Hello,

We rent out radio-controlled aircraft by the hour at three flying fields, and we want our own electric delta-wing aircraft for customers who have finished the trainer course. We would take about 100 a year. Customers treat them roughly, so breakages are routine. Cost matters: it should be a cheap to middling aircraft, not a collector's piece.

It travels fully assembled in our cases, which are 750 × 750 × 200 mm inside. Ready to fly, it should weigh no more than 850 g. One person launches it by hand, and it comes down on mown grass; we have no runway. Customers pull hard out of dives, so please allow for 10 g. We fly in dry weather, in air between 5 and 35 °C.

It must use the battery packs we already own: four-cell lithium polymer, 14.8 V and 1.5 Ah, 75 × 35 × 33 mm, 175 g, each with an XT60 plug. We charge them outside the aircraft. Our customers average 130 W in mixed flying, and we sell slots of 0.13 hours, a little under eight minutes, so one pack has to last that long.

Staff change packs between customers, without tools. A broken control surface has to be replaced at the field within ten minutes, with hand tools and no glue.

Our transmitters work at 2.4 GHz and can mix controls for a delta. If the radio link is lost, the motor must stop.

How you make it, and who supplies the parts, is up to you.

Regards,
Fleet manager

## Design

Stations are distances behind the nose, offsets are distances from the centreline, and heights count from the wing's chord plane.

**1. What rough flying asks of the airframe**

I set the mass at 720 g. A 10 g pull-out then needs 0.72 × 9.81 × 10 = 71 N of lift, or 35 N per side. With lift spread in proportion to the chord, each half acts 131 mm from the centreline and gives 35 × 0.131 = 4.6 N m there. The other cases are the throw, the belly landing and a stalled servo.

**2. A wing that can be thrown and still fits the case**

The span is 680 mm and the length about 660 mm. With the propeller upright the height is about 145 mm, so the wings can be glued on for good. Detachable wings would add joints that customers can leave loose. The wing's plan area is about 0.17 m², so the stall comes near √(2 × 7.1 / (1.225 × 0.17 × 0.8)) = 9 m/s, about the speed of a firm throw.

**3. Motor behind, battery in front**

A motor in the nose would put the propeller first into the grass. I put it at the tail, so that in a nose-first landing the nose takes the blow. The price is balance: the 175 g pack has to sit far forward, at station 150. I estimate the balance point at station 373, about 7% of the mean chord ahead of the neutral point. The tray's strap slots let the pack move 15 mm aft, which shifts the balance by 15 × 175 / 720 = 3.6 mm.

Two fixed fins give yaw stability. A single central fin would stand on the lid or in front of the propeller. There are no rudders, since two elevons give both pitch and roll.

A propeller at the tail also passes the thrower's hand and can cut it. Before release, a launch lock between receiver and speed controller must keep the motor stopped until the aircraft is clear of the hand. How it tells a release from a swing that is broken off, and when it locks again after a landing, has still to be worked out; then its delay, the height lost meanwhile and the failsafe through it have to be tested.

**4. Shells light enough for 850 g**

At 100 aircraft a year, moulded foam would need tools for the body, wings, elevons, fins and lid. Filament printing needs none and also forms the ribs, coves and sockets.

The shells are foaming PLA at 0.7 g/cm³, with 0.55 mm skins and webs; the lid's skin is 1 mm. I estimate them at 290 g. Solid PLA at 1.24 g/cm³ would add about 220 g and take the aircraft to some 940 g, over the limit.

Printing without support shapes the insides. Bosses run out in cones, closed rooms end in pitched roofs, and the wing ribs run diagonally at 30° to the span.

**5. Carrying 4.6 N m across an open bay**

The lid's opening removes the top of the body, so a spar crosses the bay at station 430. It is printed solid in plain PLA, 24 mm high and 3.2 mm thick. At a wire slot 10 mm high its section modulus is 3.2 × (24³ − 10³) / (6 × 24) = 285 mm³. Even if it carries the whole moment alone, the stress is 4600 / 285 = 16 MPa, against roughly 50 MPa for solid PLA.

A one-piece spar would be 376 mm long, more than the 311 mm diagonal of a 220 mm bed. Two identical halves therefore lap over 170 mm, past both fin webs.

**6. Elevons that come off at the field**

Tape hinges are light but need fresh adhesive after a breakage. Each elevon instead turns on a full-length 1.5 mm steel wire. Its bearings are drilled to 1.55 mm in the tail, the tip and both ends of the elevon. The wire's bent leg lies under a screw head in the wing tip: loosen the pushrod's clamp, take out the screw, pull the wire, and the elevon is free. Spares are kept with their horns glued in and stoppers fitted.

Each elevon has its own micro servo. A 14 mm arm drives a 21 mm horn, so ±45° at the servo gives about ±28° at the elevon.

- Needed: at 30 m/s, with an assumed hinge coefficient of 0.3, 551 Pa × 0.0093 m² × 0.047 m × 0.3 = 0.07 N m.
- Available: 0.06 × 21/14 = 0.09 N m steady and 0.18 × 21/14 = 0.27 N m at stall.
- Pushrod force at stall: 0.18 / 0.014 = 13 N at neutral, and 0.18 / 0.0095 = 19 N at full travel, where the arm's lever shrinks to 9.5 mm.

The servo hangs from its cover, so three screws bring both out once the pushrod and plug are undone.

**7. Thrust, heat and a motor that can be replaced**

The motor is a bought 1950 rpm/V outrunner with a folding 127 × 114 mm propeller. I expect about 24,000 rpm, 17 A and 7 N of thrust at full throttle, all still to be measured. The torque is then 17 × 9.55 / 1950 = 0.083 N m, against 0.10 N m steady. The controller is rated at 40 A.

An upright blade reaches about 35 mm below the belly, so landings would break a rigid propeller. Here each blade turns on a pin 10 mm from the axis. The controller's brake is set on: with the throttle closed the motor stops, and the blades swing aft. Folded, they stay within 16 mm of the axis, while the belly reaches 28 mm below it; a blade that still hangs gives way to the grass. Past about 7° nose-up, though, they touch before the tail's edge, which reaches only 22 mm below the axis; a tail skid, not in the model yet, must prevent that. The aircraft is then 638 + 54 = 692 mm long. At 24,000 rpm (2513 rad/s) a blade of 1.1 g pulls at its pin with 0.0011 × 0.030 × 2513² = 210 N. In a dive a fresh pack can bring it towards 1950 × 16.8 = 32,800 rpm, so the propeller must be rated for the top speed measured there. The supplier has to confirm the rating, and that the blades fold aft on a pusher.

The firewall is PETG, which bears more heat than PLA. It is a cup 8 mm deep, bonded all round in the tail, so screws from inside would be hard to reach. A 6.35 mm aluminium cross solves that. The motor is screwed to it from the front, and the cross is screwed on from behind, on a 32 × 22 mm pattern outside the 31 mm bell. Air enters through two vents in the lid and leaves through the firewall.

**8. A pack change without tools**

One long lid uncovers the battery, controller and receiver. Its tongue hooks under the front ledge, magnets hold its middle, and a sprung bolt with 9 mm of travel holds the rear. Screws would need a tool, and magnets alone could let go in a hard landing. The power socket stands on the tray, tilted 20° upward, so that fingers get round the plug.

**9. Wires and radio**

The servo leads run through printed tubes of 10 mm bore to the 2.4 GHz receiver. The motor and throttle wires pass through the spar's slots. The controller's regulator gives 3 A at 5 V, against 2 × 0.8 A with both servos stalled. The receiver's failsafe cuts the throttle. There is no fuse; pulling the battery plug isolates everything.

**Making**

- Body, wings, elevons, fins, lead tubes and lid: foaming PLA, printed on end. The widest stand corner to corner on the bed. Hinge bearings are drilled afterwards.
- Spar halves, horns, latch, tray, servo frames and covers: plain PLA, printed.
- Firewall: PETG, printed.
- Hinge pins and pushrods: spring steel wire, bent.
- Latch spring: stainless wire, coiled.
- Motor mount: 6061-T6, laser-cut, drilled and countersunk.
- Joint pins: 1.75 mm filament, cut to 18 mm.
- Bought: motor, propeller, servos, controller, receiver, connectors, stoppers, magnets, strap, pads and screws.

**Assembly**

1. Pin and glue the tail, fore body and nose to the mid body, then bond in the firewall with its inserts.
2. Slide in the spar halves from both sides and glue their lap. Add the lead tubes and the body's magnets.
3. Glue on the wing panels, tips and servo frames.
4. Offer up the elevons with their horns, push in the hinge pins and drive the keeper screws.
5. Fit the servos on their covers, then the pushrods. Set neutral with a slight up trim and clamp.
6. Screw on the motor with its mount. Lay the open strap through the tray's slots and glue in the tray, fit the controller and receiver, and glue on the fins.
7. Fit the propeller, build the lid, strap in the pack, check the balance and close.

**Check against the brief**

| Target | Verdict |
|---|---|
| Case 750 × 750 × 200 mm | Met: about 680 × 660 × 145 mm, and 692 mm long with the propeller folded |
| 850 g | Met on estimate: 720 g; adding up the pieces gives about 740 g. Weigh the first one |
| 10 g | Spar 16 MPa; skins and glued joints to be tested |
| 0.13 h at 130 W | Takes 16.9 Wh of the pack's 22.2 Wh; to be tested with a pack at 5 °C |
| Owner's packs, XT60 | Met: the pack's top lies at −15 + 1.6 + 2 + 33 = 21.6 mm, under the lid's stringers at about 24 mm; the socket is an XT60 |
| Hand launch | Missed: not safe without the launch lock, see section 3 |
| Landing on grass | Level, the stopped blades fold to 28 − 16 = 12 mm above the belly's lowest point; nose-up they need the skid of section 7; to be tested on mown grass |
| 5 to 35 °C, dry | To be tested in full sun |
| Pack change without tools | Met: bolt, strap and plug are worked by hand |
| Control surface in ten minutes, no glue | No glue needed with a spare that has its horn and stopper fitted; time to be tested |
| Motor stops on lost link | Provided; test on every aircraft |
| Owner's 2.4 GHz transmitters | Band met; the owner has to name the radio protocol before the receiver is chosen; pairing with the receiver to be tested |
| Cost | Not costed; parts, printing and labour have to be priced for 100 a year before release |

Weak spots, all still open:

- A running propeller can cut the thrower's hand. The model has no launch lock yet, and no customer may throw the aircraft before it has one.
- A blade that strikes the ground under power can still break. One nut holds the propeller, so spares and an 8 mm spanner must be kept at the field. The tail skid of section 7 has still to be added.
- The 0.55 mm belly skin will wear and dent. It needs a wear strip or more thickness, to be settled in landing tests.
- PLA softens in a closed car in summer. If the owner's cases stay in cars, all the PLA parts, the spar included, need another plastic.
- The fins are glued, so a broken one is a workshop repair. If that doesn't suit the owner, they must be screwed on.
- Four pivots with 0.05 mm of play each allow 0.2 / 21 rad = 0.55° at the elevon. If it flutters in test dives, the bores must be closer.
- The balance depends on the printer holding the foamed density.

design.py (build123d, millimetres) builds the pieces and their assembly, and ends with product, the parts list, where each made piece names the folder of its shop programs. Its other words: bodies: what moves as one, the first standing still; joins: how the copies of a body hold; joints: a tree, each at 0 in the pose drawn; after: joints that move first; holds_by: the pair that keeps a setting, or hand, or load; stops: copies that meet at the end of a range; loops: pins that close a linkage; springs: their two ends; cables: drawn only; order: each copy with the way it comes from, and how far; show: about six seconds of the product at work; comes_out: pulls right out; in_place: wound, tied or threaded where it sits; yearly: how many are made in a year; spec: the ratings, loads, sizes and flows of such a product; aside: pushed off its place meanwhile; drives: what moves each axis; balances: it walks, flies, swims or balances. Part 1 of 3:

FILE: design.py
"""A printed delta wing RC aircraft with two elevons, two fins and a pusher motor.

A station is the distance behind the nose (y = -station), an offset the distance from the centreline (x).
Heights (z) count from the wing's chord plane.
"""
import math
from functools import cache

from build123d import *


# Walls and fits
FOAMED = 0.7  # g/cm3 of the shells, which are printed hot and at reduced flow from foaming PLA (LW-PLA)
SKIN = 0.55  # skins and webs
PLATE = 1.0  # formers, the wings' root ribs and the lid
GLUE = 0.1  # bond line in sockets
GLUE_BEAD = 0.15  # chamfer that takes the glue along the wing roots
PLAY = 0.25  # round the lid, the covers and the latch
LEAD_IN = 0.4  # chamfer on pin bores, the hinge pin and the firewall
FAR = 70  # above and below everything

# Body: station, half width, crown height, belly depth in per cent of the crown, fairing into the wing in mm2
BODY_ROWS = [(0, 3, 2, 66, 0), (40, 32, 19, 66, 0), (100, 51, 29.5, 66, 0), (160, 63.5, 36, 65, 100), (220, 71.5, 40.5, 63, 310),
             (280, 75, 43, 62, 640), (350, 77, 44, 62, 860), (420, 75, 42, 64, 900), (520, 67, 34, 75, 650), (630, 54, 19, 95, 210)]
NOSE_JOINT, MID_JOINT, TAIL_JOINT = 96, 320, 520  # stations of the print joints
REAR_FACE = 609
NOTCH = [(71, 612.5), (79, 625)]  # side of the propeller's notch, under the fin
TAIL_SOLID = 617  # the skins run together from here
FIN_WEB = 70  # offset of the web under each fin
TAIL_WALL = 35.5  # offset of the walls that take the thrust
FLOOR = -15  # top of the floor and of the tray's rails
RAIL = 23  # offset of the rails

# Wing
HALF_SPAN, TIP_LEADING, TIP_TRAILING = 340, 519.5, 601
LEADING_SWEEP, TRAILING_SWEEP = 43, 4.8
THICKNESS, BLUNT = 0.10, 1.2  # NACA 0010 with a blunt trailing edge
ROOT, PANEL_JOINT, TIP_JOINT = 116, 166.5, 315  # offsets of the print joints
RIB_PITCH, RIB_ANGLE = 60, 30  # diagonal ribs
RIB_HOLE, CELL_CORNER, EDGE_SOLID = 6, 1, 2
SPAR, REAR_SPAR = 430, 546  # stations
JOINER_REACH, JOINER_HIGH, JOINER_END, JOINER_THICK = 188, 24, 16, 3.2
JOINER_LAP, JOINER_SCARF, JOINER_SLOT, JOINER_PITCH = 85, 10, (12, 10), 18  # the lap reaches so far to each side
LEAD_WAY, LEAD_HEIGHT, LEAD_FROM, LEAD_BORE, LEAD_MOUTH = 501, -2.5, 33, 10, 12  # the servo lead's tube: station, height, inner end, bores

# Pins of 1.75 mm filament
FILAMENT, PIN_LENGTH, PIN_BORE, PIN_BOSS, PIN_WEB = 1.75, 18, 2.0, 5, 14
NOSE_PIN, ROOT_PIN, TIP_PIN = 44, 370, 515  # offset; stations

# Elevons
HINGE, SHROUD = 564, 561
COVE_GAP, COVE_WALL = 0.5, 0.7
ELEVON_IN, ELEVON_OUT = 118, 314
HINGE_WIRE, HINGE_BORE, PIVOT_PLAY = 1.5, 1.8, 0.05  # music wire; its printed guide; play of each drilled pivot from servo to hinge
HINGE_SEAT, HINGE_SEAT_LONG = HINGE_WIRE + PIVOT_PLAY, 8  # drilled bearings in the tail, the tip and both ends of the elevon
THRUST_BOSS, END_PLAY = 4, 0.2  # a boss at each end locates the elevon along the span
KEEPER_STATION, KEEPER_SEAT = 555, HALF_SPAN - 1.8  # a screw sunk in the tip's end holds the pin's bent leg
HINGE_PIN_FROM, HINGE_LEG, HINGE_LEG_DROOP, HINGE_BEND = 111, 10.5, 12, 3
HINGE_PIN_LENGTH = KEEPER_SEAT - END_PLAY / 2 - HINGE_WIRE / 2 - HINGE_PIN_FROM
HINGE_LUGS, LUG_WIDE, LUG_EYE, HINGE_FUNNEL = (148, 235), 3, 2.3, 3.4  # the lugs steady the pin; a funnel leads it into each hidden bore
HORN_OFFSET, HORN_THICK, HORN_FRONT, HORN_BACK = 163.6, 2.4, 569, 580
HORN_RADIUS, HORN_EYE, HORN_FOOT = 21, 3, -2  # heights

# Fins: height above the root, leading and trailing edge behind the root's nose, thickness
FIN_ROWS = [(0, 0, 169, 15), (15, 43, 176, 12.5), (30, 82, 184, 10), (46, 114, 192, 7.5), (62, 141, 199.5, 5.5), (77, 167, 207, 3.5), (86, 191, 211, 2)]
FIN_ROOT, FIN_CANT, FIN_PITCH = (73, 440, 17.2), 18, 5.2
FIN_FOOT = 0.5  # straight sides under the root

# Lid: offset, station
LID_SIDE = [(36, 90), (46, 137), (53.5, 178), (58, 232), (54, 300), (47, 350), (41.5, 400), (38, 460), (35, 524)]
LID_ARCH = [(0, 102), (12, 104), (24, 111), (36, 122.5), (46, 137), (62, 172)]
LID_GAP = 1.1  # the rear seam
LEDGE, LID_LIFT = 3.5, 40  # the lid leaves its ledge aft and upward at this angle
STRINGER, STRINGER_DEEP, TONGUE_WIDE, TONGUE_LONG = 15, 5, 14, 8
MAGNET, MAGNET_BOSS = (6, 3), 9  # a pair on each side holds the lid down at mid length with about 7 N
MAGNET_OFFSET, MAGNET_STATION, MAGNET_LEVEL = 41, MID_JOINT + MAGNET_BOSS / 2, 25
VENT_AT, VENT_WIDE, VENT_LONG, VENT_TOE, VENT_RAMP = (36, 186), 29, 49, 5, 10
VANE_PITCH, VANE_THICK = 7.8, 1.4
VENT_FLOOR_END = 15  # behind the vent's middle
RECESS, RECESS_BULGE, RECESS_DEEP = [(21, 120), (21, 145), (39, 142.5)], (31, 129), 6
LID_HOLES = [(-31, 269.5, 6), (-25, 479.5, 4)]  # offset, station, bore
TAB_WIDE, TAB_LONG, PAD_OFFSET, PAD = 6, 9, 11, 6.5

# Latch, measured forward along the crown from the grip's rear end
LATCH_STATION, LATCH_SLOPE, LATCH_TRAVEL = 496, 5, 9
GRIP_LONG, GRIP_THICK, GRIP_HIGH = 42, 2.8, 11
STEM_FROM, STEM_TO = 8, 22
BOLT_WIDE, BOLT_HIGH, BOLT_AXIS, BOLT_TIP, BOLT_HEEL = 8, 6.4, -7.6, -27, 37.5
HOUSING_FROM, HOUSING_TO, HOUSING_WALL = -11, 51, 1.2
SPRING_OUTER, SPRING_WIRE, SPRING_FITTED, SPRING_FREE, SPRING_FROM, SPRING_SEAT = 4, 0.4, 24, 29, 25, 2

# Servo bay
BAY_IN, BAY_FRONT, BAY_BACK = 123.5, 493, 531
COVER_SEAT = 7.4
COVER_SCREWS = [(162.3, 496.8), (162.3, 527.4), (127.5, 527.4)]
SLOT_IN, SLOT_FRONT, SLOT_BACK = 158.6, 499.2, 524.4
SERVO_STATION, SERVO_HEIGHT, SERVO_EARS = 515, 2.3, 148  # the output's axis; offset of the ears' seat

# Micro servo MG90S, 13 g
CASE_LONG, CASE_WIDE, CASE_UP, CASE_DOWN, CASE_END = 22.8, 12.2, 6, 18.5, 6.1
EAR_SPAN, EAR_THICK, EAR_PITCH = 32.3, 2.5, 27.8
COLLAR, COLLAR_TOP, SPLINE, SPLINE_TEETH, SPLINE_TOP = 11.6, 10, 4.8, 21, 14
ARM_TOP, ARM_THICK, ARM_HOLES, ARM_LEAN = 15, 1.5, (9, 11.5, 14), 4
CASE_MIDDLE = CASE_END - CASE_LONG / 2

# Pushrod and screw stopper
ROD, ROD_BEND, ROD_STEP, ROD_TAIL, ROD_LENGTH, ROD_CHAMFER = 1.2, 2.4, 3.2, 4.2, 57, 0.2
STOPPER, STOPPER_LONG, STOPPER_JOURNAL, STOPPER_PLAY = 5, 7, 2.4, 0.15
HORN_BORE = STOPPER_JOURNAL + PIVOT_PLAY

# Motor 2506 on its cross mount
THRUST_LINE = 1
FIREWALL_WIDE, FIREWALL_DEEP, FIREWALL_THICK, FIREWALL_RIM = 128, 8, 2.4, 1.2
MOUNT_THICK, MOUNT_HOLES, MOUNT_ARM, MOUNT_DISC, MOUNT_BORE = 6.35, (32, 22), 7.5, 25, 6.5
M3_CLEAR, M3_SINK, WASHER = 3.4, 6.7, 0.5
MOTOR_CIRCLE = 16  # four M3, the usual pattern of 22 to 25 mm stators
BASE_THICK, BELL, BELL_FROM, PROP_SEAT, SHAFT_END = 4, 31, 5.5, 19, 32
STATOR, STACK, STACK_FROM, STATOR_TEETH, MAGNETS = 25, 6, 7.5, 12, 14
BEARING_BORE, BEARING_OUTER, BEARING_WIDE, BEARING_SEATS, BEARING_TUBE = 4, 9, 4, (1, 11), 11

# Propeller 5 x 4.5: radius, chord, thickness
BLADE_ROWS = [(14, 10, 2.6), (22, 14.5, 1.7), (35, 16, 1.4), (48, 13.5, 1.1), (58, 9, 0.9), (63.5, 4.5, 0.7)]
PROP_PITCH, HUB, HUB_THICK, HUB_WIDE = 114, 13, 6.5, 9
FOLD_AT, FOLD_PIN, FOLD_EYE, FOLD_WIDE, FOLD_FLOOR = 10, 2, 2.5, 4, 0.6  # the blades' pins: distance from the axis, diameter; the eye's radius and width; floor under it

# Equipment in the bay: width, length, height; station of the middle
TRAY_FROM, TRAY_TO, TRAY_WIDE, TRAY_THICK = 106, 285, 50, 1.6
BATTERY, BATTERY_STATION = (35, 75, 33), 150
STRAP_WIDE, STRAP_THICK = 20, 1.2
BATTERY_PAD = (30, 70, 2)
XT60, XT60_PITCH, XT60_FLANGE, XT60_SCREWS = (15.6, 16, 8.2), 7.2, (34, 3, 16), 25  # the flange of the XT60E-M panel socket
XT60_STATION, XT60_RISE, XT60_TILT = 260, 14, 20  # its mouth stands clear of the tray and looks up, so that fingers get round the plug
ESC, ESC_STATION, ESC_OFFSET, BOARD = (25, 45, 8), 349, 8, 1.6
PHASE_OFFSET, PHASE_PITCH = 11, 6
BULLET, BULLET_SLEEVE, BULLET_ENTERS, BULLET_SOCKET, BULLET_GRIP, BULLET_MOUTH = 3.5, 5.5, 7, 16, 9, 398
RECEIVER, RECEIVER_STATION, RECEIVER_OFFSET = (20, 33, 11), 455, -11
PLUG, PLUG_PITCH, PLUG_ENTERS = (2.5, 14, 7.8), 2.54, 7
TAPE_WIDE, TAPE_LONG, TAPE = 18, 30, 1


# The skin: a lens-shaped body faired into the wing

def leading_edge(x):
    return TIP_LEADING - (HALF_SPAN - abs(x)) * math.tan(math.radians(LEADING_SWEEP))


def trailing_edge(x):
    return TIP_TRAILING + (HALF_SPAN - abs(x)) * math.tan(math.radians(TRAILING_SWEEP))


def airfoil(u, thick):
    """Half the thickness of a NACA four-digit section at the share u of its chord."""
    return 5 * thick * (0.2969 * math.sqrt(u) - 0.126 * u - 0.3516 * u**2 + 0.2843 * u**3 - 0.1036 * u**4) + u * BLUNT / 2


@cache
def body_curves():
    """Fair curves through the rows. Widths and heights are faired as squares, which rounds the nose."""
    stations = [row[0] for row in BODY_ROWS]
    return [Edge.make_spline(points, parameters=stations).geom_adaptor()
            for points in ([(s, w * w, c * c) for s, w, c, _, _ in BODY_ROWS], [(s, b / 100, f) for s, _, _, b, f in BODY_ROWS])]


def height_squared(x, s, side=1):
    """The square of the upper (1) or lower (-1) skin's height; negative outside the outline."""
    (_, wide, crown), (_, belly, fairing) = (curve.Value(s).Coord() for curve in body_curves())
    chord = trailing_edge(x) - leading_edge(x)
    u = (s - leading_edge(x)) / chord
    wing = airfoil(u, THICKNESS * chord) ** 2 if u > 0 else 1.1019 * (THICKNESS * chord) ** 2 * u
    body = crown * (wide - x * x) / (wide + x * x)
    fillet_in = max(fairing - abs(wing - body), 0) ** 3 / (6 * max(fairing, 1) ** 2)
    flatten = 1 - (1 - belly) * max(1 - (x / ROOT) ** 2, 0) ** 2 if side < 0 else 1
    return (max(wing, body) + fillet_in) * flatten**2


def height(x, s, side=1):
    return side * math.sqrt(max(height_squared(x, s, side), 0))


def half_width(s):
    inside, outside = 0, HALF_SPAN
    for _ in range(50):
        x = (inside + outside) / 2
        inside, outside = (x, outside) if height_squared(x, s) > 0 else (inside, x)
    return outside


def normal(x, s, side=1, step=0.01):
    return Vector(height_squared(x - step, s, side) - height_squared(x + step, s, side),
                  height_squared(x, s + step, side) - height_squared(x, s - step, side), 4 * step * height(x, s, side)).normalized()


def skin_point(x, s, side=1, depth=0, square_to=Vector(0, 1, 0)):
    """The point that lies depth under the skin, within a section square to the given direction."""
    out = normal(x, s, side)
    within = out - square_to * out.dot(square_to)
    return Vector(x, -s, height(x, s, side)) - within * (depth / within.dot(within))


def on_skin(x, s):
    """The plane that touches the upper skin; its y points forward."""
    return Plane(skin_point(x, s), x_dir=Vector(0, 1, 0).cross(normal(x, s)), z_dir=normal(x, s))


def steps(first, last, count):
    return [first + (last - first) * k / count for k in range(count + 1)]


def curve(points, closed=False):
    return Edge.make_spline(points, periodic=closed, parameters=list(range(len(points) + closed)))


def ring(upper, lower):
    """A section of two curves that run the same way, closed by a straight line at each end."""
    return Wire([curve(upper), Edge.make_line(upper[-1], lower[-1]), curve(lower[::-1]), Edge.make_line(lower[0], upper[0])])


def front_loft(stations, depth):
    """The body ahead of the wing roots, depth under its skin. Each section starts at the keel."""
    turns = steps(-math.pi / 2, 1.5 * math.pi, 40)[:-1]
    sections = [[skin_point(wide * math.cos(t), s, 1 if math.sin(t) > -1e-9 else -1, depth) for t in turns] for s in stations for wide in [half_width(s)]]
    return Solid.make_loft([Wire([curve(points, closed=True)]) for points in sections])


def centre_loft(stations, depth):
    """The body from wing root to wing root, depth under its skin."""
    offsets = steps(-ROOT - 4, ROOT + 4, 20)
    return Solid.make_loft([ring(*([skin_point(x, s, side, depth) for x in offsets] for side in (1, -1))) for s in stations])


@cache
def deck(depth):
    """All that lies more than depth under the skin, along the lid."""
    sections = []
    for s in steps(NOSE_JOINT - 10, TAIL_JOINT + 16, 18):
        reach = 0.88 * math.sqrt(body_curves()[0].Value(s).Y())
        top = [skin_point(x, s, 1, depth) for x in steps(-reach, reach, 14)]
        sections.append(ring(top, [Vector(p.X, p.Y, -FAR / 2) for p in (top[0], top[-1])]))
    return Solid.make_loft(sections)


@cache
def wing_loft(depth):
    """The right wing, depth under its skin."""
    sections = []
    for x in (ROOT - 1, HALF_SPAN + 1):
        chord = trailing_edge(x) - leading_edge(x) - 6 * depth
        points = [skin_point(x, leading_edge(x) + chord * t * t, 1 if t >= 0 else -1, depth, Vector(1, 0, 0)) for t in steps(-1, 1, 28)]
        sections.append(Wire([curve(points), Edge.make_line(points[-1], points[0])]))
    return Solid.make_loft(sections, ruled=True)


def fin_section(z, front, back, thick, grow=0):
    flank = [Vector(airfoil(t * t, thick) + grow, -front - (back + grow - front) * t * t, z) for t in steps(0, 1, 8)[1:]]
    points = [*flank[::-1], Vector(0, grow - front, z), *(Vector(-p.X, p.Y, z) for p in flank)]
    return Wire([curve(points), Edge.make_line(points[-1], points[0])])


def fin_room_section(z, front, back, thick):
    """The hollow of that airfoil. It is pointed in front, so that its roof under the raked leading edge prints unsupported."""
    flank = [Vector(airfoil((a - front) / (back - front), thick) - SKIN, -a, z) for a in steps(front + 2 + 0.8 * thick, back - 3, 7)]
    other, ridge = [Vector(-p.X, p.Y, z) for p in flank], Vector(0, -front - 2, z)
    return Wire([Edge.make_line(ridge, flank[0]), curve(flank), Edge.make_line(flank[-1], other[-1]), curve(other[::-1]), Edge.make_line(other[0], ridge)])


# Places

def across(s):
    """The section at a station: x to the right, y up, extruding aft."""
    return Plane.XZ.offset(s)


def along(x):
    """The section at an offset: x forward, y up, extruding to the right."""
    return Plane.YZ.offset(x)


def fin_place(side):
    x, s, z = FIN_ROOT
    return Pos(side * x, -s, z) * Rot(0, side * FIN_CANT, 0) * Rot(FIN_PITCH, 0, 0)


def hinge_pin_place(side):
    """The pin's inner end: z points to the tip, x along its bent leg."""
    return Plane((side * HINGE_PIN_FROM, -HINGE, 0), x_dir=Vector(0, 1, 0).rotate(Axis.X, -HINGE_LEG_DROOP), z_dir=(side, 0, 0)).location


SIDES = (1, -1)  # right, left
BELOW = Plane.XY.offset(-FAR)
FIREWALL = across(REAR_FACE).location * Pos(0, THRUST_LINE, 0)
LATCH = Pos(0, -LATCH_STATION, height(0, LATCH_STATION)) * Rot(LATCH_SLOPE, 0, 0)
LID_WAY = Vector(0, -math.cos(math.radians(LID_LIFT)), math.sin(math.radians(LID_LIFT)))
POWER_SOCKET = Pos(0, -XT60_STATION, TRAY_THICK + XT60_RISE) * Rot(XT60_TILT, 0, 0)  # on the tray
LID_PINS = [(side * STRINGER, round(height(STRINGER, MID_JOINT) - 3.6, 1)) for side in SIDES]
NOSE_PINS = [(side * NOSE_PIN, 0) for side in SIDES]
BODY_PINS = [(side * (FIN_WEB + SKIN / 2), 0) for side in SIDES]
# The widest prints stand on their joint face, corner to corner on the bed
FORE_BED, MID_BED, TAIL_BED = (Plane((0, -s, 0), x_dir=(1, 0, 1), z_dir=(0, -1, 0)) for s in (NOSE_JOINT, MID_JOINT, TAIL_JOINT))
JOINER_BED = Plane((0, 0, 0), x_dir=(1, 1, 0), z_dir=(0, 0, 1))
WING_BED = {side: Plane((side * ROOT, -SPAR, 0), x_dir=(0, 1, 1), z_dir=(side, 0, 0)) for side in SIDES}


# Features that several pieces share

def in_plan(points):
    return [(x, -s) for x, s in points]


def block(x0, x1, s0, s1, z0=-FAR, z1=FAR):
    return Solid.make_box(x1 - x0, s1 - s0, z1 - z0, Plane((x0, -s1, z0)))


def spanwise(d, x0, x1, s, z=0, end=None):
    """A round bar or, with the diameter of its other end, a cone along the span."""
    plane = Plane((x0, -s, z), x_dir=(0, 1, 0), z_dir=(1, 0, 0))
    return Solid.make_cone(d / 2, end / 2, x1 - x0, plane) if end else Solid.make_cylinder(d / 2, x1 - x0, plane)


def both_sides(shape):
    return [shape, shape.mirror(Plane.YZ)]


def left_hand(shape):
    with BuildPart() as piece:
        mirror(shape, Plane.YZ)
    return piece.part


def on_bed(shape, bed):
    with BuildPart() as piece:
        add(bed.to_local_coords(shape.solid()))
    return piece.part


def pin_boss(joint, at, way):
    """The boss for half a pin, on one side (way) of a joint face. It runs out in a cone, which prints without support."""
    with BuildPart() as boss:
        with BuildSketch(Plane(joint.from_local_coords(at), x_dir=joint.x_dir, z_dir=joint.x_dir.cross(joint.z_dir * way))):
            Polygon((0, 0), (PIN_BOSS / 2, 0), (PIN_BOSS / 2, PIN_LENGTH / 2 + 1), (0.15, PIN_LENGTH / 2 + 4), (0, PIN_LENGTH / 2 + 4), align=None)
        revolve(axis=Axis(joint.from_local_coords(at), joint.z_dir))
    return boss.part


def pin_hole(joint, at):
    """The bore for a pin on both sides of a joint face, with a lead-in at each mouth."""
    radius, deep = PIN_BORE / 2, PIN_LENGTH / 2 + 0.5
    with BuildPart() as hole:
        with BuildSketch(Plane(joint.from_local_coords(at), x_dir=joint.x_dir, z_dir=joint.x_dir.cross(joint.z_dir))):
            Polygon((0, -deep), (radius, -deep), (radius, -LEAD_IN), (radius + LEAD_IN, 0), (radius, LEAD_IN), (radius, deep), (0, deep), align=None)
        revolve(axis=Axis(joint.from_local_coords(at), joint.z_dir))
    return hole.part


def hinge_bore(*rows):
    """A bore along the hinge through rows of offset and diameter."""
    with BuildPart() as bore:
        with BuildSketch(across(HINGE)):
            Polygon((rows[0][0], 0), (rows[-1][0], 0), *((x, d / 2) for x, d in rows[::-1]), align=None)
        revolve(axis=Axis((0, -HINGE, 0), (1, 0, 0)))
    return bore.part


def magnet_pockets():
    """For the body's and the lid's magnets, which face each other across a small gap."""
    d, high = MAGNET
    return both_sides(Solid.make_cylinder(d / 2 + GLUE, 2 * high + PLAY, Plane((MAGNET_OFFSET, -MAGNET_STATION, MAGNET_LEVEL - PLAY - high))))


@cache
def bay(grow):
    """The room between the lid's sides."""
    with BuildPart() as room:
        with BuildSketch(BELOW):
            with BuildLine():
                right, left = [Spline(in_plan((side * (x + grow), s) for x, s in LID_SIDE)) for side in SIDES]
                Line(right @ 0, left @ 0)
                Line(right @ 1, left @ 1)
            make_face()
        extrude(amount=2 * FAR, dir=(0, 0, 1))
    return room.part


@cache
def hatch(grow):
    """The lid's outline: the bay behind its arched front."""
    half = [(x * (1 + grow / 75), s - grow) for x, s in LID_ARCH]
    with BuildPart() as room:
        with BuildSketch(BELOW):
            with BuildLine():
                arch = Spline(in_plan([(-x, s) for x, s in half[:0:-1]] + half))
                Polyline(arch @ 1, (FIN_WEB, -REAR_FACE), (-FIN_WEB, -REAR_FACE), arch @ 0)
            make_face()
        extrude(amount=2 * FAR, dir=(0, 0, 1))
        add(bay(grow), mode=Mode.INTERSECT)
    return room.part


def body_rooms(inside, structure):
    """The side cells and the bay: what the bay's walls, its ledge and the given structure leave of the inside."""
    with BuildPart() as cells:
        add(inside)
        add(bay(PLAY + SKIN), mode=Mode.SUBTRACT)
        add(structure, mode=Mode.SUBTRACT)
    with BuildPart() as middle:
        add(bay(PLAY))
        add(deck(2 * PLATE + GLUE), mode=Mode.INTERSECT)
        add(inside, mode=Mode.INTERSECT)
        add(structure, mode=Mode.SUBTRACT)
    return [*cells.solids(), *middle.solids()]


@cache
def hatch_opening():
    """The lid's recess with the opening inside its ledge."""
    with BuildPart() as opening:
        add(hatch(PLAY))
        add(deck(PLATE + GLUE), mode=Mode.SUBTRACT)
        add(hatch(-LEDGE))
        split(bisect_by=Plane.XY.offset(10))
    return opening.part


def fin_socket(side, wall=0):
    """The socket for a fin's root, or with a wall the cup round it."""
    _, front, back, thick = FIN_ROWS[0]
    return Solid.extrude(Face(fin_section(-FIN_FOOT - wall, front, back + 1, thick, 2 * GLUE + wall)), (0, 0, 10)).moved(fin_place(side))


def joiner_way(reach, high=JOINER_HIGH):
    half = JOINER_THICK / 2 + GLUE
    return block(-reach, reach, SPAR - half, SPAR + half, -high / 2 - GLUE, high / 2 + GLUE)


def gable(s, high, z=0):
    """The pointed rear end of a way through the body's upright walls, which are printed tail up"""
    with BuildPart() as way:
        with BuildSketch(along(0)):
            Polygon((-s, z - high / 2), (-s, z + high / 2), (-s - high / 2, z), align=None)
        extrude(amount=BAY_IN, both=True)
    return way.part


def root_boss(s):
    """A post inside the body's root rib that carries a spanwise pin. Its front is ramped, so that it prints without support."""
    with BuildPart() as post:
        with BuildSketch():
            Polygon(in_plan([(ROOT, s - 10), (ROOT - 6, s - 2), (ROOT - 6, s + 2), (ROOT, s + 2)]), align=None)
        extrude(amount=FAR / 2, both=True)
    return post.part


def root_edges(body):
    """The edges between the skins and the root ribs."""
    return [edge for edge in body.edges().filter_by(GeomType.BSPLINE) if abs(abs(edge.center().X) - ROOT) < 0.01 and edge.length > FAR]


# Body

def make_nose():
    joint, pins = across(NOSE_JOINT), NOSE_PINS
    stations = [(NOSE_JOINT + 2) * t * (0.15 + 0.85 * t) for t in steps(0, 1, 12)]
    with BuildPart() as structure:  # former and upright web
        with BuildSketch(joint.offset(3)):
            Rectangle(2 * ROOT, 2 * FAR)
            with GridLocations(38, 0, 2, 1):
                Ellipse(15, 12, mode=Mode.SUBTRACT)
        extrude(amount=-PLATE - 3)
        add(block(-SKIN / 2, SKIN / 2, 0, NOSE_JOINT))
        add(block(-ROOT, ROOT, -1, 4))  # solid tip
        add([pin_boss(joint, at, -1) for at in pins])
    with BuildPart() as rooms:
        add(front_loft(stations[1:], SKIN))
        add(structure.part, mode=Mode.SUBTRACT)
    with BuildPart() as nose:
        add(front_loft(stations, 0))
        split(bisect_by=joint, keep=Keep.BOTTOM)
        add(rooms.part, mode=Mode.SUBTRACT)
        add([pin_hole(joint, at) for at in pins], mode=Mode.SUBTRACT)
    return nose.part


def make_fore_body():
    front, back = across(NOSE_JOINT), across(MID_JOINT)
    stations = steps(NOSE_JOINT - 2, MID_JOINT + 2, 19)
    with BuildPart() as structure:  # former, rails and webs
        with BuildSketch(front.offset(-3)):
            Rectangle(2 * ROOT, 2 * FAR)
            Ellipse(32, 14, mode=Mode.SUBTRACT)
        extrude(amount=PLATE + 3)
        add(both_sides(block(RAIL - SKIN, RAIL + SKIN, NOSE_JOINT, MID_JOINT + 3, -FAR, FLOOR)))
        add(both_sides(block(FIN_WEB, FIN_WEB + SKIN, NOSE_JOINT, MID_JOINT + 3)))
        add(both_sides(block(ROOT - SKIN, ROOT + 20, NOSE_JOINT, MID_JOINT + 3)))
        add(both_sides(block(TONGUE_WIDE / 2 + 2, TONGUE_WIDE / 2 + 2 + PLATE, NOSE_JOINT, LID_ARCH[0][1] + LEDGE, 14)))  # stiffen the ledge over the lid's tongue
        add(both_sides(block(NOSE_PIN, ROOT, NOSE_JOINT, NOSE_JOINT + PIN_WEB, -SKIN / 2, SKIN / 2)))
        add([pin_boss(front, at, 1) for at in NOSE_PINS] + [pin_boss(back, at, -1) for at in BODY_PINS])
    with BuildPart() as body:
        add(front_loft(stations, 0))
        add(block(-ROOT, ROOT, NOSE_JOINT, MID_JOINT), mode=Mode.INTERSECT)
        add(body_rooms(front_loft(stations, SKIN), structure.part), mode=Mode.SUBTRACT)
        add(hatch_opening(), mode=Mode.SUBTRACT)
        add([pin_hole(front, at) for at in NOSE_PINS] + [pin_hole(back, at) for at in BODY_PINS], mode=Mode.SUBTRACT)
    return on_bed(body.part, FORE_BED)


def make_mid_body():
    front, back, lead_hole = across(MID_JOINT), across(TAIL_JOINT), LEAD_BORE + 2 * (SKIN + GLUE)
    stations = [MID_JOINT - 1 + (TAIL_JOINT - MID_JOINT + 3) * t * (0.25 + 0.75 * t) for t in steps(0, 1, 14)]
    with BuildPart() as collar:  # carries the joiner in the root rib
        for x, grow in ((ROOT - 4, 2), (ROOT, 10)):
            with BuildSketch(along(x)), Locations((-SPAR, 0)):
                Rectangle(JOINER_THICK + grow, JOINER_HIGH + grow)
        loft()
    with BuildPart() as bracket:  # carries a magnet on the bay's wall
        inner, top = MAGNET_OFFSET - MAGNET_BOSS / 2, MAGNET_LEVEL - PLAY
        with BuildSketch(front), Locations((inner, top)):
            Polygon((0, 0), (0, -4), (16.5, -9), (16.5, -2), (MAGNET_BOSS, 0), align=None)
        extrude(amount=MAGNET_BOSS)
    with BuildPart() as structure:  # floor on keel and rails, former and webs
        add(block(-RAIL, RAIL, MID_JOINT - 3, TAIL_JOINT + 3, -FAR, FLOOR))
        add(both_sides(block(SKIN / 2, RAIL - SKIN, MID_JOINT - 3, TAIL_JOINT + 3, -FAR, FLOOR - SKIN)), mode=Mode.SUBTRACT)
        with BuildSketch(front.offset(-3)):
            Rectangle(2 * ROOT, 2 * FAR)
            with Locations((0, FLOOR + 2)):
                RectangleRounded(92, FAR, 10, align=(Align.CENTER, Align.MIN), mode=Mode.SUBTRACT)
            with GridLocations(176, 0, 2, 1):
                Ellipse(11, 7, mode=Mode.SUBTRACT)
        extrude(amount=PLATE + 3)
        add(both_sides(block(FIN_WEB, FIN_WEB + SKIN, MID_JOINT, TAIL_JOINT + 3)))
        add(both_sides(block(ROOT - SKIN, ROOT + 20, MID_JOINT - 3, TAIL_JOINT + 3)))
        add(both_sides(collar.part) + both_sides(root_boss(ROOT_PIN)))
        add([fin_socket(side, SKIN) for side in SIDES])
        add([pin_boss(joint, at, way) for joint, way in ((front, 1), (back, -1)) for at in BODY_PINS])
    with BuildPart() as body:
        add(centre_loft(stations, 0))
        add(block(-ROOT, ROOT, MID_JOINT, TAIL_JOINT), mode=Mode.INTERSECT)
        chamfer(root_edges(body), GLUE_BEAD)
        add(body_rooms(centre_loft(stations, SKIN), structure.part), mode=Mode.SUBTRACT)
        add(hatch_opening(), mode=Mode.SUBTRACT)
        add([fin_socket(side) for side in SIDES], mode=Mode.SUBTRACT)
        add(both_sides(bracket.part))
        add([gable(SPAR + JOINER_THICK / 2 + GLUE, JOINER_HIGH + 2 * GLUE), gable(LEAD_WAY + 0.36 * lead_hole, 0.68 * lead_hole, LEAD_HEIGHT)], mode=Mode.SUBTRACT)
        add([joiner_way(BAY_IN), spanwise(lead_hole, -BAY_IN, BAY_IN, LEAD_WAY, LEAD_HEIGHT), *magnet_pockets(), *both_sides(pin_hole(along(ROOT), (-ROOT_PIN, 0))),
             *(pin_hole(joint, at) for joint in (front, back) for at in BODY_PINS)], mode=Mode.SUBTRACT)
    return on_bed(body.part, MID_BED)


def firewall_outline(inset, wide=FIREWALL_WIDE):
    """The outline of the socket in the tail's mouth, drawn in by inset; it lies about the thrust line."""
    x0, s0 = NOTCH[0]
    offsets = steps(inset - wide / 2, wide / 2 - inset, 16)
    rims = [[skin_point(x, REAR_FACE + (s0 - REAR_FACE) * (x / x0) ** 2, side, SKIN + GLUE + inset) for x in offsets] for side in (1, -1)]
    return ring(*([Vector(p.X, p.Z - THRUST_LINE) for p in rim] for rim in rims))


def make_tail_body():
    front, boss_end = across(TAIL_JOINT), ELEVON_IN - END_PLAY
    (x0, s0), (x1, s1) = NOTCH
    with BuildPart() as notch:
        with BuildSketch(BELOW):
            with BuildLine():
                ThreePointArc(in_plan([(-x0, s0), (0, REAR_FACE), (x0, s0)]))
                Polyline(in_plan([(x0, s0), (x1, s1), (-x1, s1), (-x0, s0)]))
            make_face()
        extrude(amount=2 * FAR, dir=(0, 0, 1))
    with BuildPart() as collar:  # the skin thickens in a ramp to a straight socket with a shoulder for the firewall
        ramp = [FIREWALL * Pos(0, 0, -2 * FIREWALL_DEEP) * firewall_outline(-4, FIREWALL_WIDE + 6), FIREWALL * Pos(0, 0, PLAY - FIREWALL_DEEP) * firewall_outline(FIREWALL_RIM)]
        add(block(-FIN_WEB, FIN_WEB, REAR_FACE - 2 * FIREWALL_DEEP, s1))
        add(Solid.make_loft(ramp, ruled=True), mode=Mode.SUBTRACT)
    with BuildPart() as structure:  # former, walls that take the thrust, webs and the latch's striker
        with BuildSketch(front.offset(-3)):
            Rectangle(2 * ROOT, 2 * FAR)
            with Locations((0, FLOOR)):
                RectangleRounded(64, 32, 4, align=(Align.CENTER, Align.MIN), mode=Mode.SUBTRACT)
            with GridLocations(102, 0, 2, 1):
                Circle(9, mode=Mode.SUBTRACT)
            with GridLocations(190, 0, 2, 1):
                Ellipse(13, 5, mode=Mode.SUBTRACT)
        extrude(amount=PLATE + 3)
        with BuildSketch(BELOW):
            Polygon(in_plan([(FIN_WEB, TAIL_JOINT), (FIN_WEB, s1), (x1 + 0.7, s1), (FIN_WEB + SKIN, s0 - 2), (FIN_WEB + SKIN, TAIL_JOINT)]), align=None)
            mirror(about=Plane.YZ)
        extrude(amount=2 * FAR, dir=(0, 0, 1))
        add(both_sides(block(FIN_WEB - 9, FIN_WEB + 11, TAIL_JOINT, TAIL_JOINT + 2 * PLATE)))  # takes a knock on the fin
        add(both_sides(block(TAIL_WALL, TAIL_WALL + SKIN, TAIL_JOINT, REAR_FACE)))
        add(collar.part)
        add(both_sides(block(ROOT - SKIN, ROOT + 20, TAIL_JOINT - 3, s1)))
        add(block(-10, 10, TAIL_JOINT, TAIL_JOINT + TAB_LONG + 2, height(0, TAIL_JOINT) - 5))
        for s in (REAR_SPAR, HINGE):
            add(both_sides(root_boss(s)))
        add([fin_socket(side, SKIN) for side in SIDES])
        add([pin_boss(front, at, 1) for at in BODY_PINS])
    with BuildPart() as rooms:
        add(centre_loft(steps(TAIL_JOINT - 2, TAIL_SOLID, 6), SKIN))
        add(structure.part, mode=Mode.SUBTRACT)
    with BuildPart() as body:
        with BuildSketch(BELOW):
            Polygon(in_plan([(-ROOT, TAIL_JOINT), (-ROOT, trailing_edge(ROOT)), (0, trailing_edge(0)), (ROOT, trailing_edge(ROOT)), (ROOT, TAIL_JOINT)]), align=None)
        extrude(amount=2 * FAR, dir=(0, 0, 1))
        add(notch.part, mode=Mode.SUBTRACT)
        add(centre_loft(steps(TAIL_JOINT - 2, trailing_edge(FIN_WEB), 6), 0), mode=Mode.INTERSECT)
        chamfer(root_edges(body), GLUE_BEAD)
        add(rooms.part, mode=Mode.SUBTRACT)
        extrude(FIREWALL * Face(firewall_outline(0)), FIREWALL_DEEP, both=True, mode=Mode.SUBTRACT)
        add(both_sides(spanwise(THRUST_BOSS + 2 * (boss_end - ROOT), ROOT, boss_end, HINGE, end=THRUST_BOSS)))
        add([fin_socket(side) for side in SIDES], mode=Mode.SUBTRACT)
        with BuildSketch(Plane(on_skin(0, TAIL_JOINT).offset(-PLATE - PLAY).location * along(0).location)):  # seat of the lid's tab, which ends in a ramp
            Polygon((1, 0), (1, 3), (-TAB_LONG - PLAY - 3, 3), (-TAB_LONG - PLAY, 0), align=None)
        extrude(amount=TAB_WIDE / 2 + PLAY, both=True, mode=Mode.SUBTRACT)
        with Locations(LATCH * Pos(0, BOLT_TIP, BOLT_AXIS)):  # the bolt's keep
            Box(BOLT_WIDE + 1, 10, BOLT_HIGH + 2 * PLAY, mode=Mode.SUBTRACT)
        bearing = hinge_bore((boss_end - HINGE_SEAT_LONG, HINGE_SEAT), (boss_end - LEAD_IN, HINGE_SEAT), (boss_end, HINGE_SEAT + 2 * LEAD_IN))
        add([*both_sides(bearing), *both_sides(pin_hole(along(ROOT), (-REAR_SPAR, 0))),
             *(pin_hole(front, at) for at in BODY_PINS)], mode=Mode.SUBTRACT)
    return on_bed(body.part, TAIL_BED)


def make_firewall():
    """A cup that is bonded all round in the tail's socket: its rim stops on the shoulder, its two ribs on the tail's walls. The rear face lies on z = 0"""
    with BuildPart() as firewall:
        extrude(Face(firewall_outline(GLUE)), FIREWALL_DEEP, dir=(0, 0, -1))
        chamfer(firewall.edges().group_by(Axis.Z)[0], LEAD_IN)
        with BuildSketch(Plane.XY.offset(-FIREWALL_THICK)):
            add(Face(firewall_outline(GLUE + FIREWALL_RIM)))
            with GridLocations(2 * TAIL_WALL + SKIN, 0, 2, 1):
                Rectangle(FIREWALL_RIM, FAR, mode=Mode.SUBTRACT)
            with GridLocations(MOUNT_HOLES[0], MOUNT_HOLES[1] + 12, 2, 2):  # the inserts' bosses run into the rim
                SlotCenterToCenter(12, 9, rotation=90, mode=Mode.SUBTRACT)
        extrude(amount=FIREWALL_DEEP, dir=(0, 0, -1), mode=Mode.SUBTRACT)
        with BuildSketch():
            with GridLocations(54, 0, 2, 1):  # air outlets; the motor's wires pass the right one
                RectangleRounded(9, 18, 4)
            with Locations((0, -THRUST_LINE)), GridLocations(90, 0, 2, 1):
                Circle(6)
        extrude(amount=-FIREWALL_DEEP, mode=Mode.SUBTRACT)
        with GridLocations(*MOUNT_HOLES, 2, 2):
            Hole(2)  # M3 heat-set inserts
        Hole(MOUNT_BORE / 2)
    return firewall.part


# Wings

def nose_radius(x):
    """The elevon's round nose is a cone about the hinge."""
    inner, outer = height(ELEVON_IN, HINGE), height(ELEVON_OUT, HINGE)
    return inner + (outer - inner) * (x - ELEVON_IN) / (ELEVON_OUT - ELEVON_IN)


def cove(gap):
    return spanwise(2 * (nose_radius(ROOT - 2) + gap), ROOT - 2, TIP_JOINT + 2, HINGE, end=2 * (nose_radius(TIP_JOINT + 2) + gap))


def roofed(x0, x1):
    """A stretch of the span that ends outboard in a pitched roof, for rooms that close in the print."""
    with BuildPart() as stretch:
        with BuildSketch(across(SPAR)):
            Polygon((x0, -10), (x1 - 10, -10), (x1, 0), (x1 - 10, 10), (x0, 10), align=None)
        extrude(amount=HALF_SPAN)
    return stretch.part


def lug_wedge(x, half_high, grow=0):
    """A hinge lug from above: it widens toward the wing, so that it prints without support"""
    narrow, back, length = LUG_WIDE / 2 + 3 * grow, HINGE + LUG_EYE + grow, 10.5
    with BuildPart() as wedge:
        with BuildSketch():
            Polygon(in_plan([(x - narrow, back), (x + narrow, back), (x + narrow + length, back - length), (x - narrow - length, back - length)]), align=None)
        extrude(amount=half_high, both=True)
    return wedge.part


def hinge_lug(x):
    with BuildPart() as lug:
        with BuildSketch(along(x)), Locations((-HINGE, 0)):
            Circle(LUG_EYE - GLUE)
            Rectangle(nose_radius(x) + COVE_GAP + SKIN / 2, 2.4, align=(Align.MIN, Align.CENTER))
        extrude(amount=14, both=True)
        add(lug_wedge(x, 5), mode=Mode.INTERSECT)
        add(hinge_bore((ROOT, HINGE_BORE), (x + 1.5, HINGE_BORE), (x + 6, HINGE_FUNNEL)), mode=Mode.SUBTRACT)
    return lug.part


def wing_cells(x0, x1, back):
    """From above, the cells between the leading edge, the diagonal ribs and the spars, with rounded corners"""
    with BuildSketch() as lattice:
        Polygon(in_plan([(x0, leading_edge(x0) + EDGE_SOLID), (x0, back), (x1, back), (x1, leading_edge(x1) + EDGE_SOLID)]), align=None)
        with Locations([(PANEL_JOINT, -SPAR - k * RIB_PITCH) for k in range(-2, 4)]):
            for side in SIDES:
                Rectangle(2 * HALF_SPAN, SKIN, rotation=side * RIB_ANGLE, mode=Mode.SUBTRACT)
        with Locations((x0, -SPAR)):
            Rectangle(2 * HALF_SPAN, JOINER_THICK + 2 * (GLUE + SKIN), mode=Mode.SUBTRACT)
    with BuildSketch() as cells:
        add([cell for cell in lattice.faces() if cell.area > 0.8 * cell.outer_wire().length])  # slivers stay solid
        offset(amount=-CELL_CORNER, kind=Kind.INTERSECTION)
        offset(amount=CELL_CORNER)
    return cells.sketch


def wing_panel(x0, x1, webs, root_pins, end_pins):
    """A panel with its root rib, diagonal ribs, box spar, spanwise webs and the elevon's cove."""
    root, end, first, last = along(x0), along(x1), x0 + PLATE, x1 + 10
    column = RIB_PITCH / 2 / math.tan(math.radians(RIB_ANGLE))
    joiner_high = JOINER_HIGH + (JOINER_END - JOINER_HIGH) * (x0 - ROOT) / (JOINER_REACH - ROOT)
    with BuildPart() as rooms:
        extrude(wing_cells(first, last, webs[0] - SKIN / 2), FAR / 2, both=True)
        add(block(first, last, SPAR - JOINER_THICK / 2 - GLUE, SPAR + JOINER_THICK / 2 + GLUE))
        add([block(first, last, s0 + SKIN / 2, s1 - SKIN / 2) for s0, s1 in zip(webs, (*webs[1:], SHROUD - 2))])
        for x in (PANEL_JOINT + (k - 0.5) * column for k in range(4)):  # vents from cell to cell
            if x0 < x < x1:
                with BuildSketch(across(webs[0] - 5)), Locations((x, 0)):
                    Polygon((-RIB_HOLE, 0), (0, -RIB_HOLE / 3), (RIB_HOLE, 0), (0, RIB_HOLE / 3), align=None)
                extrude(amount=leading_edge(x) + 13 - webs[0])
        add(wing_loft(SKIN), mode=Mode.INTERSECT)
        add(cove(COVE_GAP + COVE_WALL), mode=Mode.SUBTRACT)
        add([block(x0, x0 + PIN_WEB, s - SKIN / 2, s + SKIN / 2) for s in root_pins], mode=Mode.SUBTRACT)
        add([pin_boss(root, (-s, 0), 1) for s in root_pins] + [pin_boss(end, (-s, 0), -1) for s in end_pins], mode=Mode.SUBTRACT)
    with BuildPart() as panel:
        add(wing_loft(0))
        add(block(x0, x1, 0, SHROUD), mode=Mode.INTERSECT)
        add(cove(COVE_GAP), mode=Mode.SUBTRACT)
        add([room for room in rooms.solids() if room.bounding_box().max.X > x1], mode=Mode.SUBTRACT)  # corners without a vent are solid
        add([joiner_way(x0 + 2, joiner_high), *(pin_hole(end, (-s, 0)) for s in end_pins), *(pin_hole(root, (-s, 0)) for s in root_pins),
             *(spanwise(RIB_HOLE, x0 - 1, first + 1, SPAR + side * RIB_PITCH / 4) for side in SIDES)], mode=Mode.SUBTRACT)
    return panel.part


@cache
def inner_wing():
    with BuildPart() as wing:
        add(wing_panel(ROOT, PANEL_JOINT, (BAY_FRONT - SKIN / 2, BAY_BACK + SKIN / 2, REAR_SPAR), (ROOT_PIN, REAR_SPAR), (REAR_SPAR,)))
        add(block(BAY_IN, PANEL_JOINT + 1, BAY_FRONT, BAY_BACK, 0), mode=Mode.SUBTRACT)  # servo bay
        add(spanwise(LEAD_MOUTH + 2 * (SKIN + PLAY), ROOT - 1, BAY_IN, LEAD_WAY, LEAD_HEIGHT), mode=Mode.SUBTRACT)
        add(hinge_lug(HINGE_LUGS[0]))
    return wing.part


def make_right_inner_wing():
    return on_bed(inner_wing(), WING_BED[1])


def make_left_inner_wing():
    return on_bed(left_hand(inner_wing()), WING_BED[-1])


@cache
def make_right_outer_wing():
    with BuildPart() as wing:
        add(wing_panel(PANEL_JOINT, TIP_JOINT, (TIP_PIN, REAR_SPAR), (REAR_SPAR,), (TIP_PIN, REAR_SPAR)))
        add(hinge_lug(HINGE_LUGS[1]))
    return wing.part


def make_left_outer_wing():
    return left_hand(make_right_outer_wing())


@cache
def make_right_wing_tip():
    root, pins, floor = along(TIP_JOINT), (TIP_PIN, REAR_SPAR), KEEPER_SEAT - HINGE_WIRE - END_PLAY
    with BuildPart() as pad:  # solid round the hinge pin, its leg and the keeper screw
        add(block(TIP_JOINT, HALF_SPAN, HINGE - HINGE_LEG - 3, HINGE + PIN_BOSS / 2, -6, 6))
        add(roofed(ROOT, KEEPER_SEAT - 10), mode=Mode.SUBTRACT)
        add(block(TIP_JOINT, HALF_SPAN, HINGE - PIN_BOSS / 2, HINGE + PIN_BOSS / 2, -6, 6))
    with BuildPart() as room:
        add(wing_loft(SKIN))
        add(roofed(TIP_JOINT + PLATE, HALF_SPAN - PLATE), mode=Mode.INTERSECT)
        add([pad.part, *(pin_boss(root, (-s, 0), 1) for s in pins)], mode=Mode.SUBTRACT)
    with BuildPart() as tip:
        add(wing_loft(0))
        add(block(TIP_JOINT, HALF_SPAN, SPAR, REAR_FACE), mode=Mode.INTERSECT)
        add(room.part, mode=Mode.SUBTRACT)
        bearing = hinge_bore((TIP_JOINT, HINGE_SEAT), (TIP_JOINT + HINGE_SEAT_LONG, HINGE_SEAT), (TIP_JOINT + HINGE_SEAT_LONG + 1, HINGE_BORE),
                             (floor - 6, HINGE_BORE), (floor - 3, HINGE_FUNNEL), (HALF_SPAN, HINGE_FUNNEL))
        vents = [spanwise(d, ELEVON_OUT, TIP_JOINT + 2, s) for d, s in ((4, BAY_BACK), (2, HORN_BACK))]
        add([bearing, *vents, *(pin_hole(root, (-s, 0)) for s in pins)], mode=Mode.SUBTRACT)
        with BuildSketch(Plane(hinge_pin_place(1) * Pos(0, 0, floor - HINGE_PIN_FROM) * Plane.XZ.location)):  # the leg's groove, with room for a pick at its end
            Polygon((0, -HINGE_BEND), (HINGE_BEND + 1, 0), (HINGE_LEG + 1.5, 0), (HINGE_LEG + 1.5, 5), (0, 5), align=None)
        extrude(amount=HINGE_BORE / 2, both=True, mode=Mode.SUBTRACT)
        for d, x in ((4.2, KEEPER_SEAT), (2.4, floor - LEAD_IN), (1.6, KEEPER_SEAT - 9)):  # the keeper screw's head, shank and pilot hole
            add(spanwise(d, x, HALF_SPAN, KEEPER_STATION), mode=Mode.SUBTRACT)
    return tip.part


def make_left_wing_tip():
    return left_hand(make_right_wing_tip())


def make_wing_joiner():
    """Half of the printed spar. The halves lap across the whole bay and past both fin webs, and each leaf runs out in a scarf"""
    half, ramp, toe = JOINER_THICK / 2, JOINER_LAP - JOINER_SCARF, 0.4
    with BuildPart() as joiner:
        with BuildSketch() as outline:
            edge = [(-JOINER_LAP, JOINER_HIGH / 2), (ROOT, JOINER_HIGH / 2), (JOINER_REACH, JOINER_END / 2)]
            Polygon([(x, -y) for x, y in edge] + edge[::-1], align=None)
            chamfer([corner for corner in outline.vertices() if abs(corner.X - ROOT) > 1], 1)
            with GridLocations(JOINER_PITCH, 0, 7, 1):
                SlotOverall(*JOINER_SLOT, mode=Mode.SUBTRACT)
            with Locations(((JOINER_LAP + JOINER_REACH) / 2, 0)), GridLocations(JOINER_PITCH, 0, 5, 1):
                SlotOverall(*JOINER_SLOT, mode=Mode.SUBTRACT)
        extrude(amount=half, both=True)
        with BuildSketch(Plane.XZ):  # the other half's leaf, with room for glue at its end
            Polygon((-JOINER_LAP, half), (-JOINER_LAP, toe - half), (-ramp, 0), (ramp + 1, 0), (JOINER_LAP + 1, half - toe), (JOINER_LAP + 1, half), align=None)
        extrude(amount=JOINER_HIGH, both=True, mode=Mode.SUBTRACT)
    return on_bed(joiner.part, JOINER_BED)


def make_lead_tube():
    """Guides a servo's plug from its bay to the equipment bay. The funnel's mouth lies on z = 0, and its neck stops on the body's root rib"""
    inside = [(LEAD_MOUTH / 2, 0), (LEAD_BORE / 2, BAY_IN - ROOT), (LEAD_BORE / 2, BAY_IN - LEAD_FROM)]
    with BuildPart() as guide:
        with BuildSketch(Plane.XZ):
            Polygon([(r + SKIN, z) for r, z in inside] + inside[::-1], align=None)
        revolve(axis=Axis.Z)
    return guide.part


def elevon_loft(x0, x1, depth):
    sections = []
    for x in (x0, x1):
        upper = [Vector(x, -s, height(x, s) - depth) for s in steps(HINGE, trailing_edge(x) - 6 * depth, 3)]
        lower = [Vector(x, p.Y, -p.Z) for p in upper]
        nose = Edge.make_three_point_arc(lower[0], (x, upper[0].Z - HINGE, 0), upper[0])
        sections.append(Wire([curve(upper), Edge.make_line(upper[-1], lower[-1]), curve(lower[::-1]), nose]))
    return Solid.make_loft(sections, ruled=True)

@cache
def make_right_elevon():
    web, middle, boss_end = HINGE + LUG_EYE + 0.8, (HORN_FRONT + HORN_BACK) / 2, TIP_JOINT - END_PLAY
    inner, outer = ELEVON_IN + HINGE_SEAT_LONG, boss_end - HINGE_SEAT_LONG
    with BuildPart() as rooms:  # round the spar, the pin's tube with its bosses and the horn's block
        add(roofed(ELEVON_IN + PLATE, ELEVON_OUT - PLATE))
        add(block(ELEVON_OUT - HINGE_SEAT_LONG - 2, ELEVON_OUT, REAR_SPAR, web + SKIN / 2), mode=Mode.SUBTRACT)  # the nose is solid round the outer bearing
        with BuildSketch():
            Polygon(in_plan([(HORN_OFFSET - 20, web), (HORN_OFFSET + HORN_THICK, web), (HORN_OFFSET + HORN_THICK, HORN_BACK + PLATE),
                             (HORN_OFFSET - HORN_THICK, HORN_BACK + PLATE)]), align=None)
        extrude(amount=FAR, both=True, mode=Mode.SUBTRACT)
        add(elevon_loft(ELEVON_IN, ELEVON_OUT, SKIN), mode=Mode.INTERSECT)
        with BuildSketch(along(ROOT)):
            with Locations((-HINGE, 0)):
                Circle(HINGE_BORE / 2 + SKIN)
            with Locations((-web - SKIN, 0)):
                Rectangle(SKIN, FAR, align=(Align.MIN, Align.CENTER))
                Rectangle(web - HINGE, 2 * SKIN, align=(Align.MIN, Align.CENTER))
        extrude(amount=HALF_SPAN, mode=Mode.SUBTRACT)
        add([pin_boss(along(ELEVON_IN), (-HINGE, 0), 1), *(pin_boss(along(x), (-HINGE, 0), -1) for x in HINGE_LUGS)], mode=Mode.SUBTRACT)
    bore = hinge_bore((ELEVON_IN, HINGE_SEAT), (inner, HINGE_SEAT), (inner + 1, HINGE_BORE),
                      *(row for x in HINGE_LUGS for row in ((x - 8, HINGE_BORE), (x - 3.5, HINGE_FUNNEL), (x, HINGE_BORE))),
                      (outer - 1, HINGE_BORE), (outer, HINGE_SEAT), (boss_end - LEAD_IN, HINGE_SEAT), (boss_end, HINGE_SEAT + 2 * LEAD_IN))
    with BuildPart() as elevon:
        add(elevon_loft(ELEVON_IN, ELEVON_OUT, 0))
        add(spanwise(THRUST_BOSS, ELEVON_OUT, boss_end, HINGE))
        for rise, wide, long in ((-0.35, 4, 8.3), (1.2, 2, 6.6)):  # fairing round the horn's foot
            with BuildSketch(on_skin(HORN_OFFSET, middle).offset(rise)):
                SlotOverall(2 * long, 2 * wide, rotation=90)
        loft()
        add(rooms.part, mode=Mode.SUBTRACT)
        add([lug_wedge(x, 0.72 * nose_radius(x), 0.4) for x in HINGE_LUGS], mode=Mode.SUBTRACT)
        half = HORN_THICK / 2 + GLUE
        add([bore, spanwise(4, ROOT, ELEVON_IN + 2, HORN_BACK),
             block(HORN_OFFSET - half, HORN_OFFSET + half, HORN_FRONT - GLUE, HORN_BACK + GLUE, HORN_FOOT)], mode=Mode.SUBTRACT)
    return elevon.part


def make_left_elevon():
    return left_hand(make_right_elevon())


def make_horn():
    """About the hinge: x forward, y up."""
    front, back, top = HINGE - HORN_FRONT, HINGE - HORN_BACK, nose_radius(HORN_OFFSET) + 1.5
    with BuildPart() as horn:
        with BuildSketch():
            Polygon((back, HORN_FOOT), (front, HORN_FOOT), (front, top), (0.85 * HORN_EYE, HORN_RADIUS - HORN_EYE / 2),
                    (-0.8 * HORN_EYE, HORN_RADIUS + 0.55 * HORN_EYE), (back, top - 1), align=None)
            with Locations((0, HORN_RADIUS)):
                Circle(HORN_EYE)
                Circle(HORN_BORE / 2, mode=Mode.SUBTRACT)
        extrude(amount=HORN_THICK / 2, both=True)
        chamfer(horn.edges().filter_by(Axis.Z).group_by(Axis.Y)[0], 0.6)
    return horn.part


def make_fin():
    with BuildPart() as rooms:  # three cells behind a solid toe
        add(Solid.make_loft([fin_room_section(*row) for row in FIN_ROWS]))
        add(block(-FAR, FAR, 22, REAR_FACE, PLATE - FIN_FOOT, FIN_ROWS[-2][0] - 3), mode=Mode.INTERSECT)
        with Locations((0, -75, 0), (0, -120, 0)):
            Box(FAR, SKIN, 4 * FAR, mode=Mode.SUBTRACT)
    with BuildPart() as fin:
        add(Solid.make_loft([fin_section(*row) for row in FIN_ROWS]))
        extrude(Face(fin_section(*FIN_ROWS[0])), FIN_FOOT, dir=(0, 0, -1))
        add(rooms.part, mode=Mode.SUBTRACT)
        with Locations((0, -45, 0), (0, -95, 0), (0, -132, 0)):
            Cylinder(1.5, 4 * PLATE, mode=Mode.SUBTRACT)  # vents
    return fin.part


# Lid and latch

def above(shape, *planes):
    with BuildPart() as rest:
        add(shape)
        for plane in planes:
            split(bisect_by=plane)
    return rest.part


def tipped(plane, angle, sunk=0):
    """The plane turned about its own x (positive: lower toward the tail), and sunk."""
    return Plane(plane.location * Rot(angle, 0, 0)).offset(-sunk)


def vent():
    """The right air inlet: the cup under the skin, and the scoop between its three vanes. The floor ends in gables, short of the rear lip."""
    face = Plane(on_skin(*VENT_AT).location * Rot(0, 0, VENT_TOE))
    floor = tipped(Plane(face.location * Pos(0, VENT_LONG / 2, 0)), VENT_RAMP, 0.6)
    mouth = tipped(Plane(face.location * Pos(0, -VENT_LONG / 2, 0)), -42)
    base = face.offset(-VENT_WIDE / 2)
    with BuildPart() as cup:
        with BuildSketch(base):
            Ellipse(VENT_WIDE / 2 + PLATE, VENT_LONG / 2 + PLATE)
        extrude(amount=VENT_WIDE)
    with BuildPart() as ramp:
        with BuildSketch(base):
            gables = [(k * VANE_PITCH / 2, -VENT_FLOOR_END + k % 2 * 5) for k in range(-4, 5)]
            Polygon(*gables, (2 * VANE_PITCH, VENT_LONG), (-2 * VANE_PITCH, VENT_LONG), align=None)
        extrude(amount=VENT_WIDE)
        split(bisect_by=floor, keep=Keep.BOTTOM)
    with BuildPart() as scoop:
        with BuildSketch(base):
            Ellipse(VENT_WIDE / 2, VENT_LONG / 2)
            with GridLocations(VANE_PITCH, 0, 3, 1):
                Rectangle(VANE_THICK, FAR, mode=Mode.SUBTRACT)
        extrude(amount=VENT_WIDE)
        add(ramp.part, mode=Mode.SUBTRACT)
    return above(cup.part, floor.offset(-PLATE), mouth), scoop.part


def recess():
    """The right three-cornered recess: the cup under the skin, and the hollow, deepest at its inner rear corner."""
    (xa, sa), (xb, sb), (xc, sc) = RECESS
    a, b, c = (skin_point(x, s) - Vector(0, 0, deep) for (x, s), deep in zip(RECESS, (1, RECESS_DEEP, 1)))
    floor = Plane(a, z_dir=(b - a).cross(c - a))
    with BuildPart() as hollow:
        with BuildSketch() as outline:
            with BuildLine():
                Polyline(in_plan(RECESS))
                ThreePointArc(in_plan([RECESS[2], RECESS_BULGE, RECESS[0]]))
            make_face()
            fillet(outline.vertices(), 0.8)
        extrude(amount=FAR, dir=(0, 0, 1))
    with BuildPart() as cup:
        with BuildSketch():
            Polygon(in_plan([(xa - 1, sa - 1), (xb - 1, sb + 11), (xc + 1, sb + 11), (xc + 1, sc - 1), (RECESS_BULGE[0] + 1, RECESS_BULGE[1] - 2)]), align=None)
        extrude(amount=FAR, dir=(0, 0, 1))
    return above(cup.part, floor.offset(-PLATE), tipped(on_skin((xb + xc) / 2, sb + 9), -42)), above(hollow.part, floor)


def lid_half(s0, s1, way, cups=()):
    """A length of the lid, with a former, two stringers and two pins at the joint."""
    joint, pins = across(MID_JOINT), LID_PINS
    with BuildPart() as ribs:
        add(block(-44, 44, MID_JOINT - PLATE, MID_JOINT + PLATE))
        add(both_sides(block(STRINGER - PLATE / 2, STRINGER + PLATE / 2, 122, TAIL_JOINT)))
        add(deck(STRINGER_DEEP), mode=Mode.SUBTRACT)
        split(bisect_by=Plane.XY)
        # The stringers end in ramps at the tail's edge: while the bolt holds it down, the lid can't slide aft off its tongue
        split(bisect_by=tipped(Plane(skin_point(STRINGER, TAIL_JOINT - LID_GAP - 2 * PLAY, depth=PLATE)), -LID_LIFT))
        add([pin_boss(joint, at, way) for at in pins])
    with BuildPart() as under:
        add(deck(PLATE))
        add([ribs.part, *cups], mode=Mode.SUBTRACT)
    with BuildPart() as lid:
        add(hatch(0))
        add(block(-ROOT, ROOT, s0, s1, 0), mode=Mode.INTERSECT)
        if way > 0:
            with BuildSketch(), Locations((0, -TAIL_JOINT)):
                RectangleRounded(TAB_WIDE, 2 * TAB_LONG, 1.2)
            extrude(amount=FAR)
        add(deck(0), mode=Mode.INTERSECT)
        add(under.part, mode=Mode.SUBTRACT)
        add([pin_hole(joint, at) for at in pins], mode=Mode.SUBTRACT)
        for x, s, bore in LID_HOLES:
            if s0 < s < s1:
                with Locations((x, -s, 0)):
                    Cylinder(bore / 2, 2 * FAR, mode=Mode.SUBTRACT)
    return lid.part
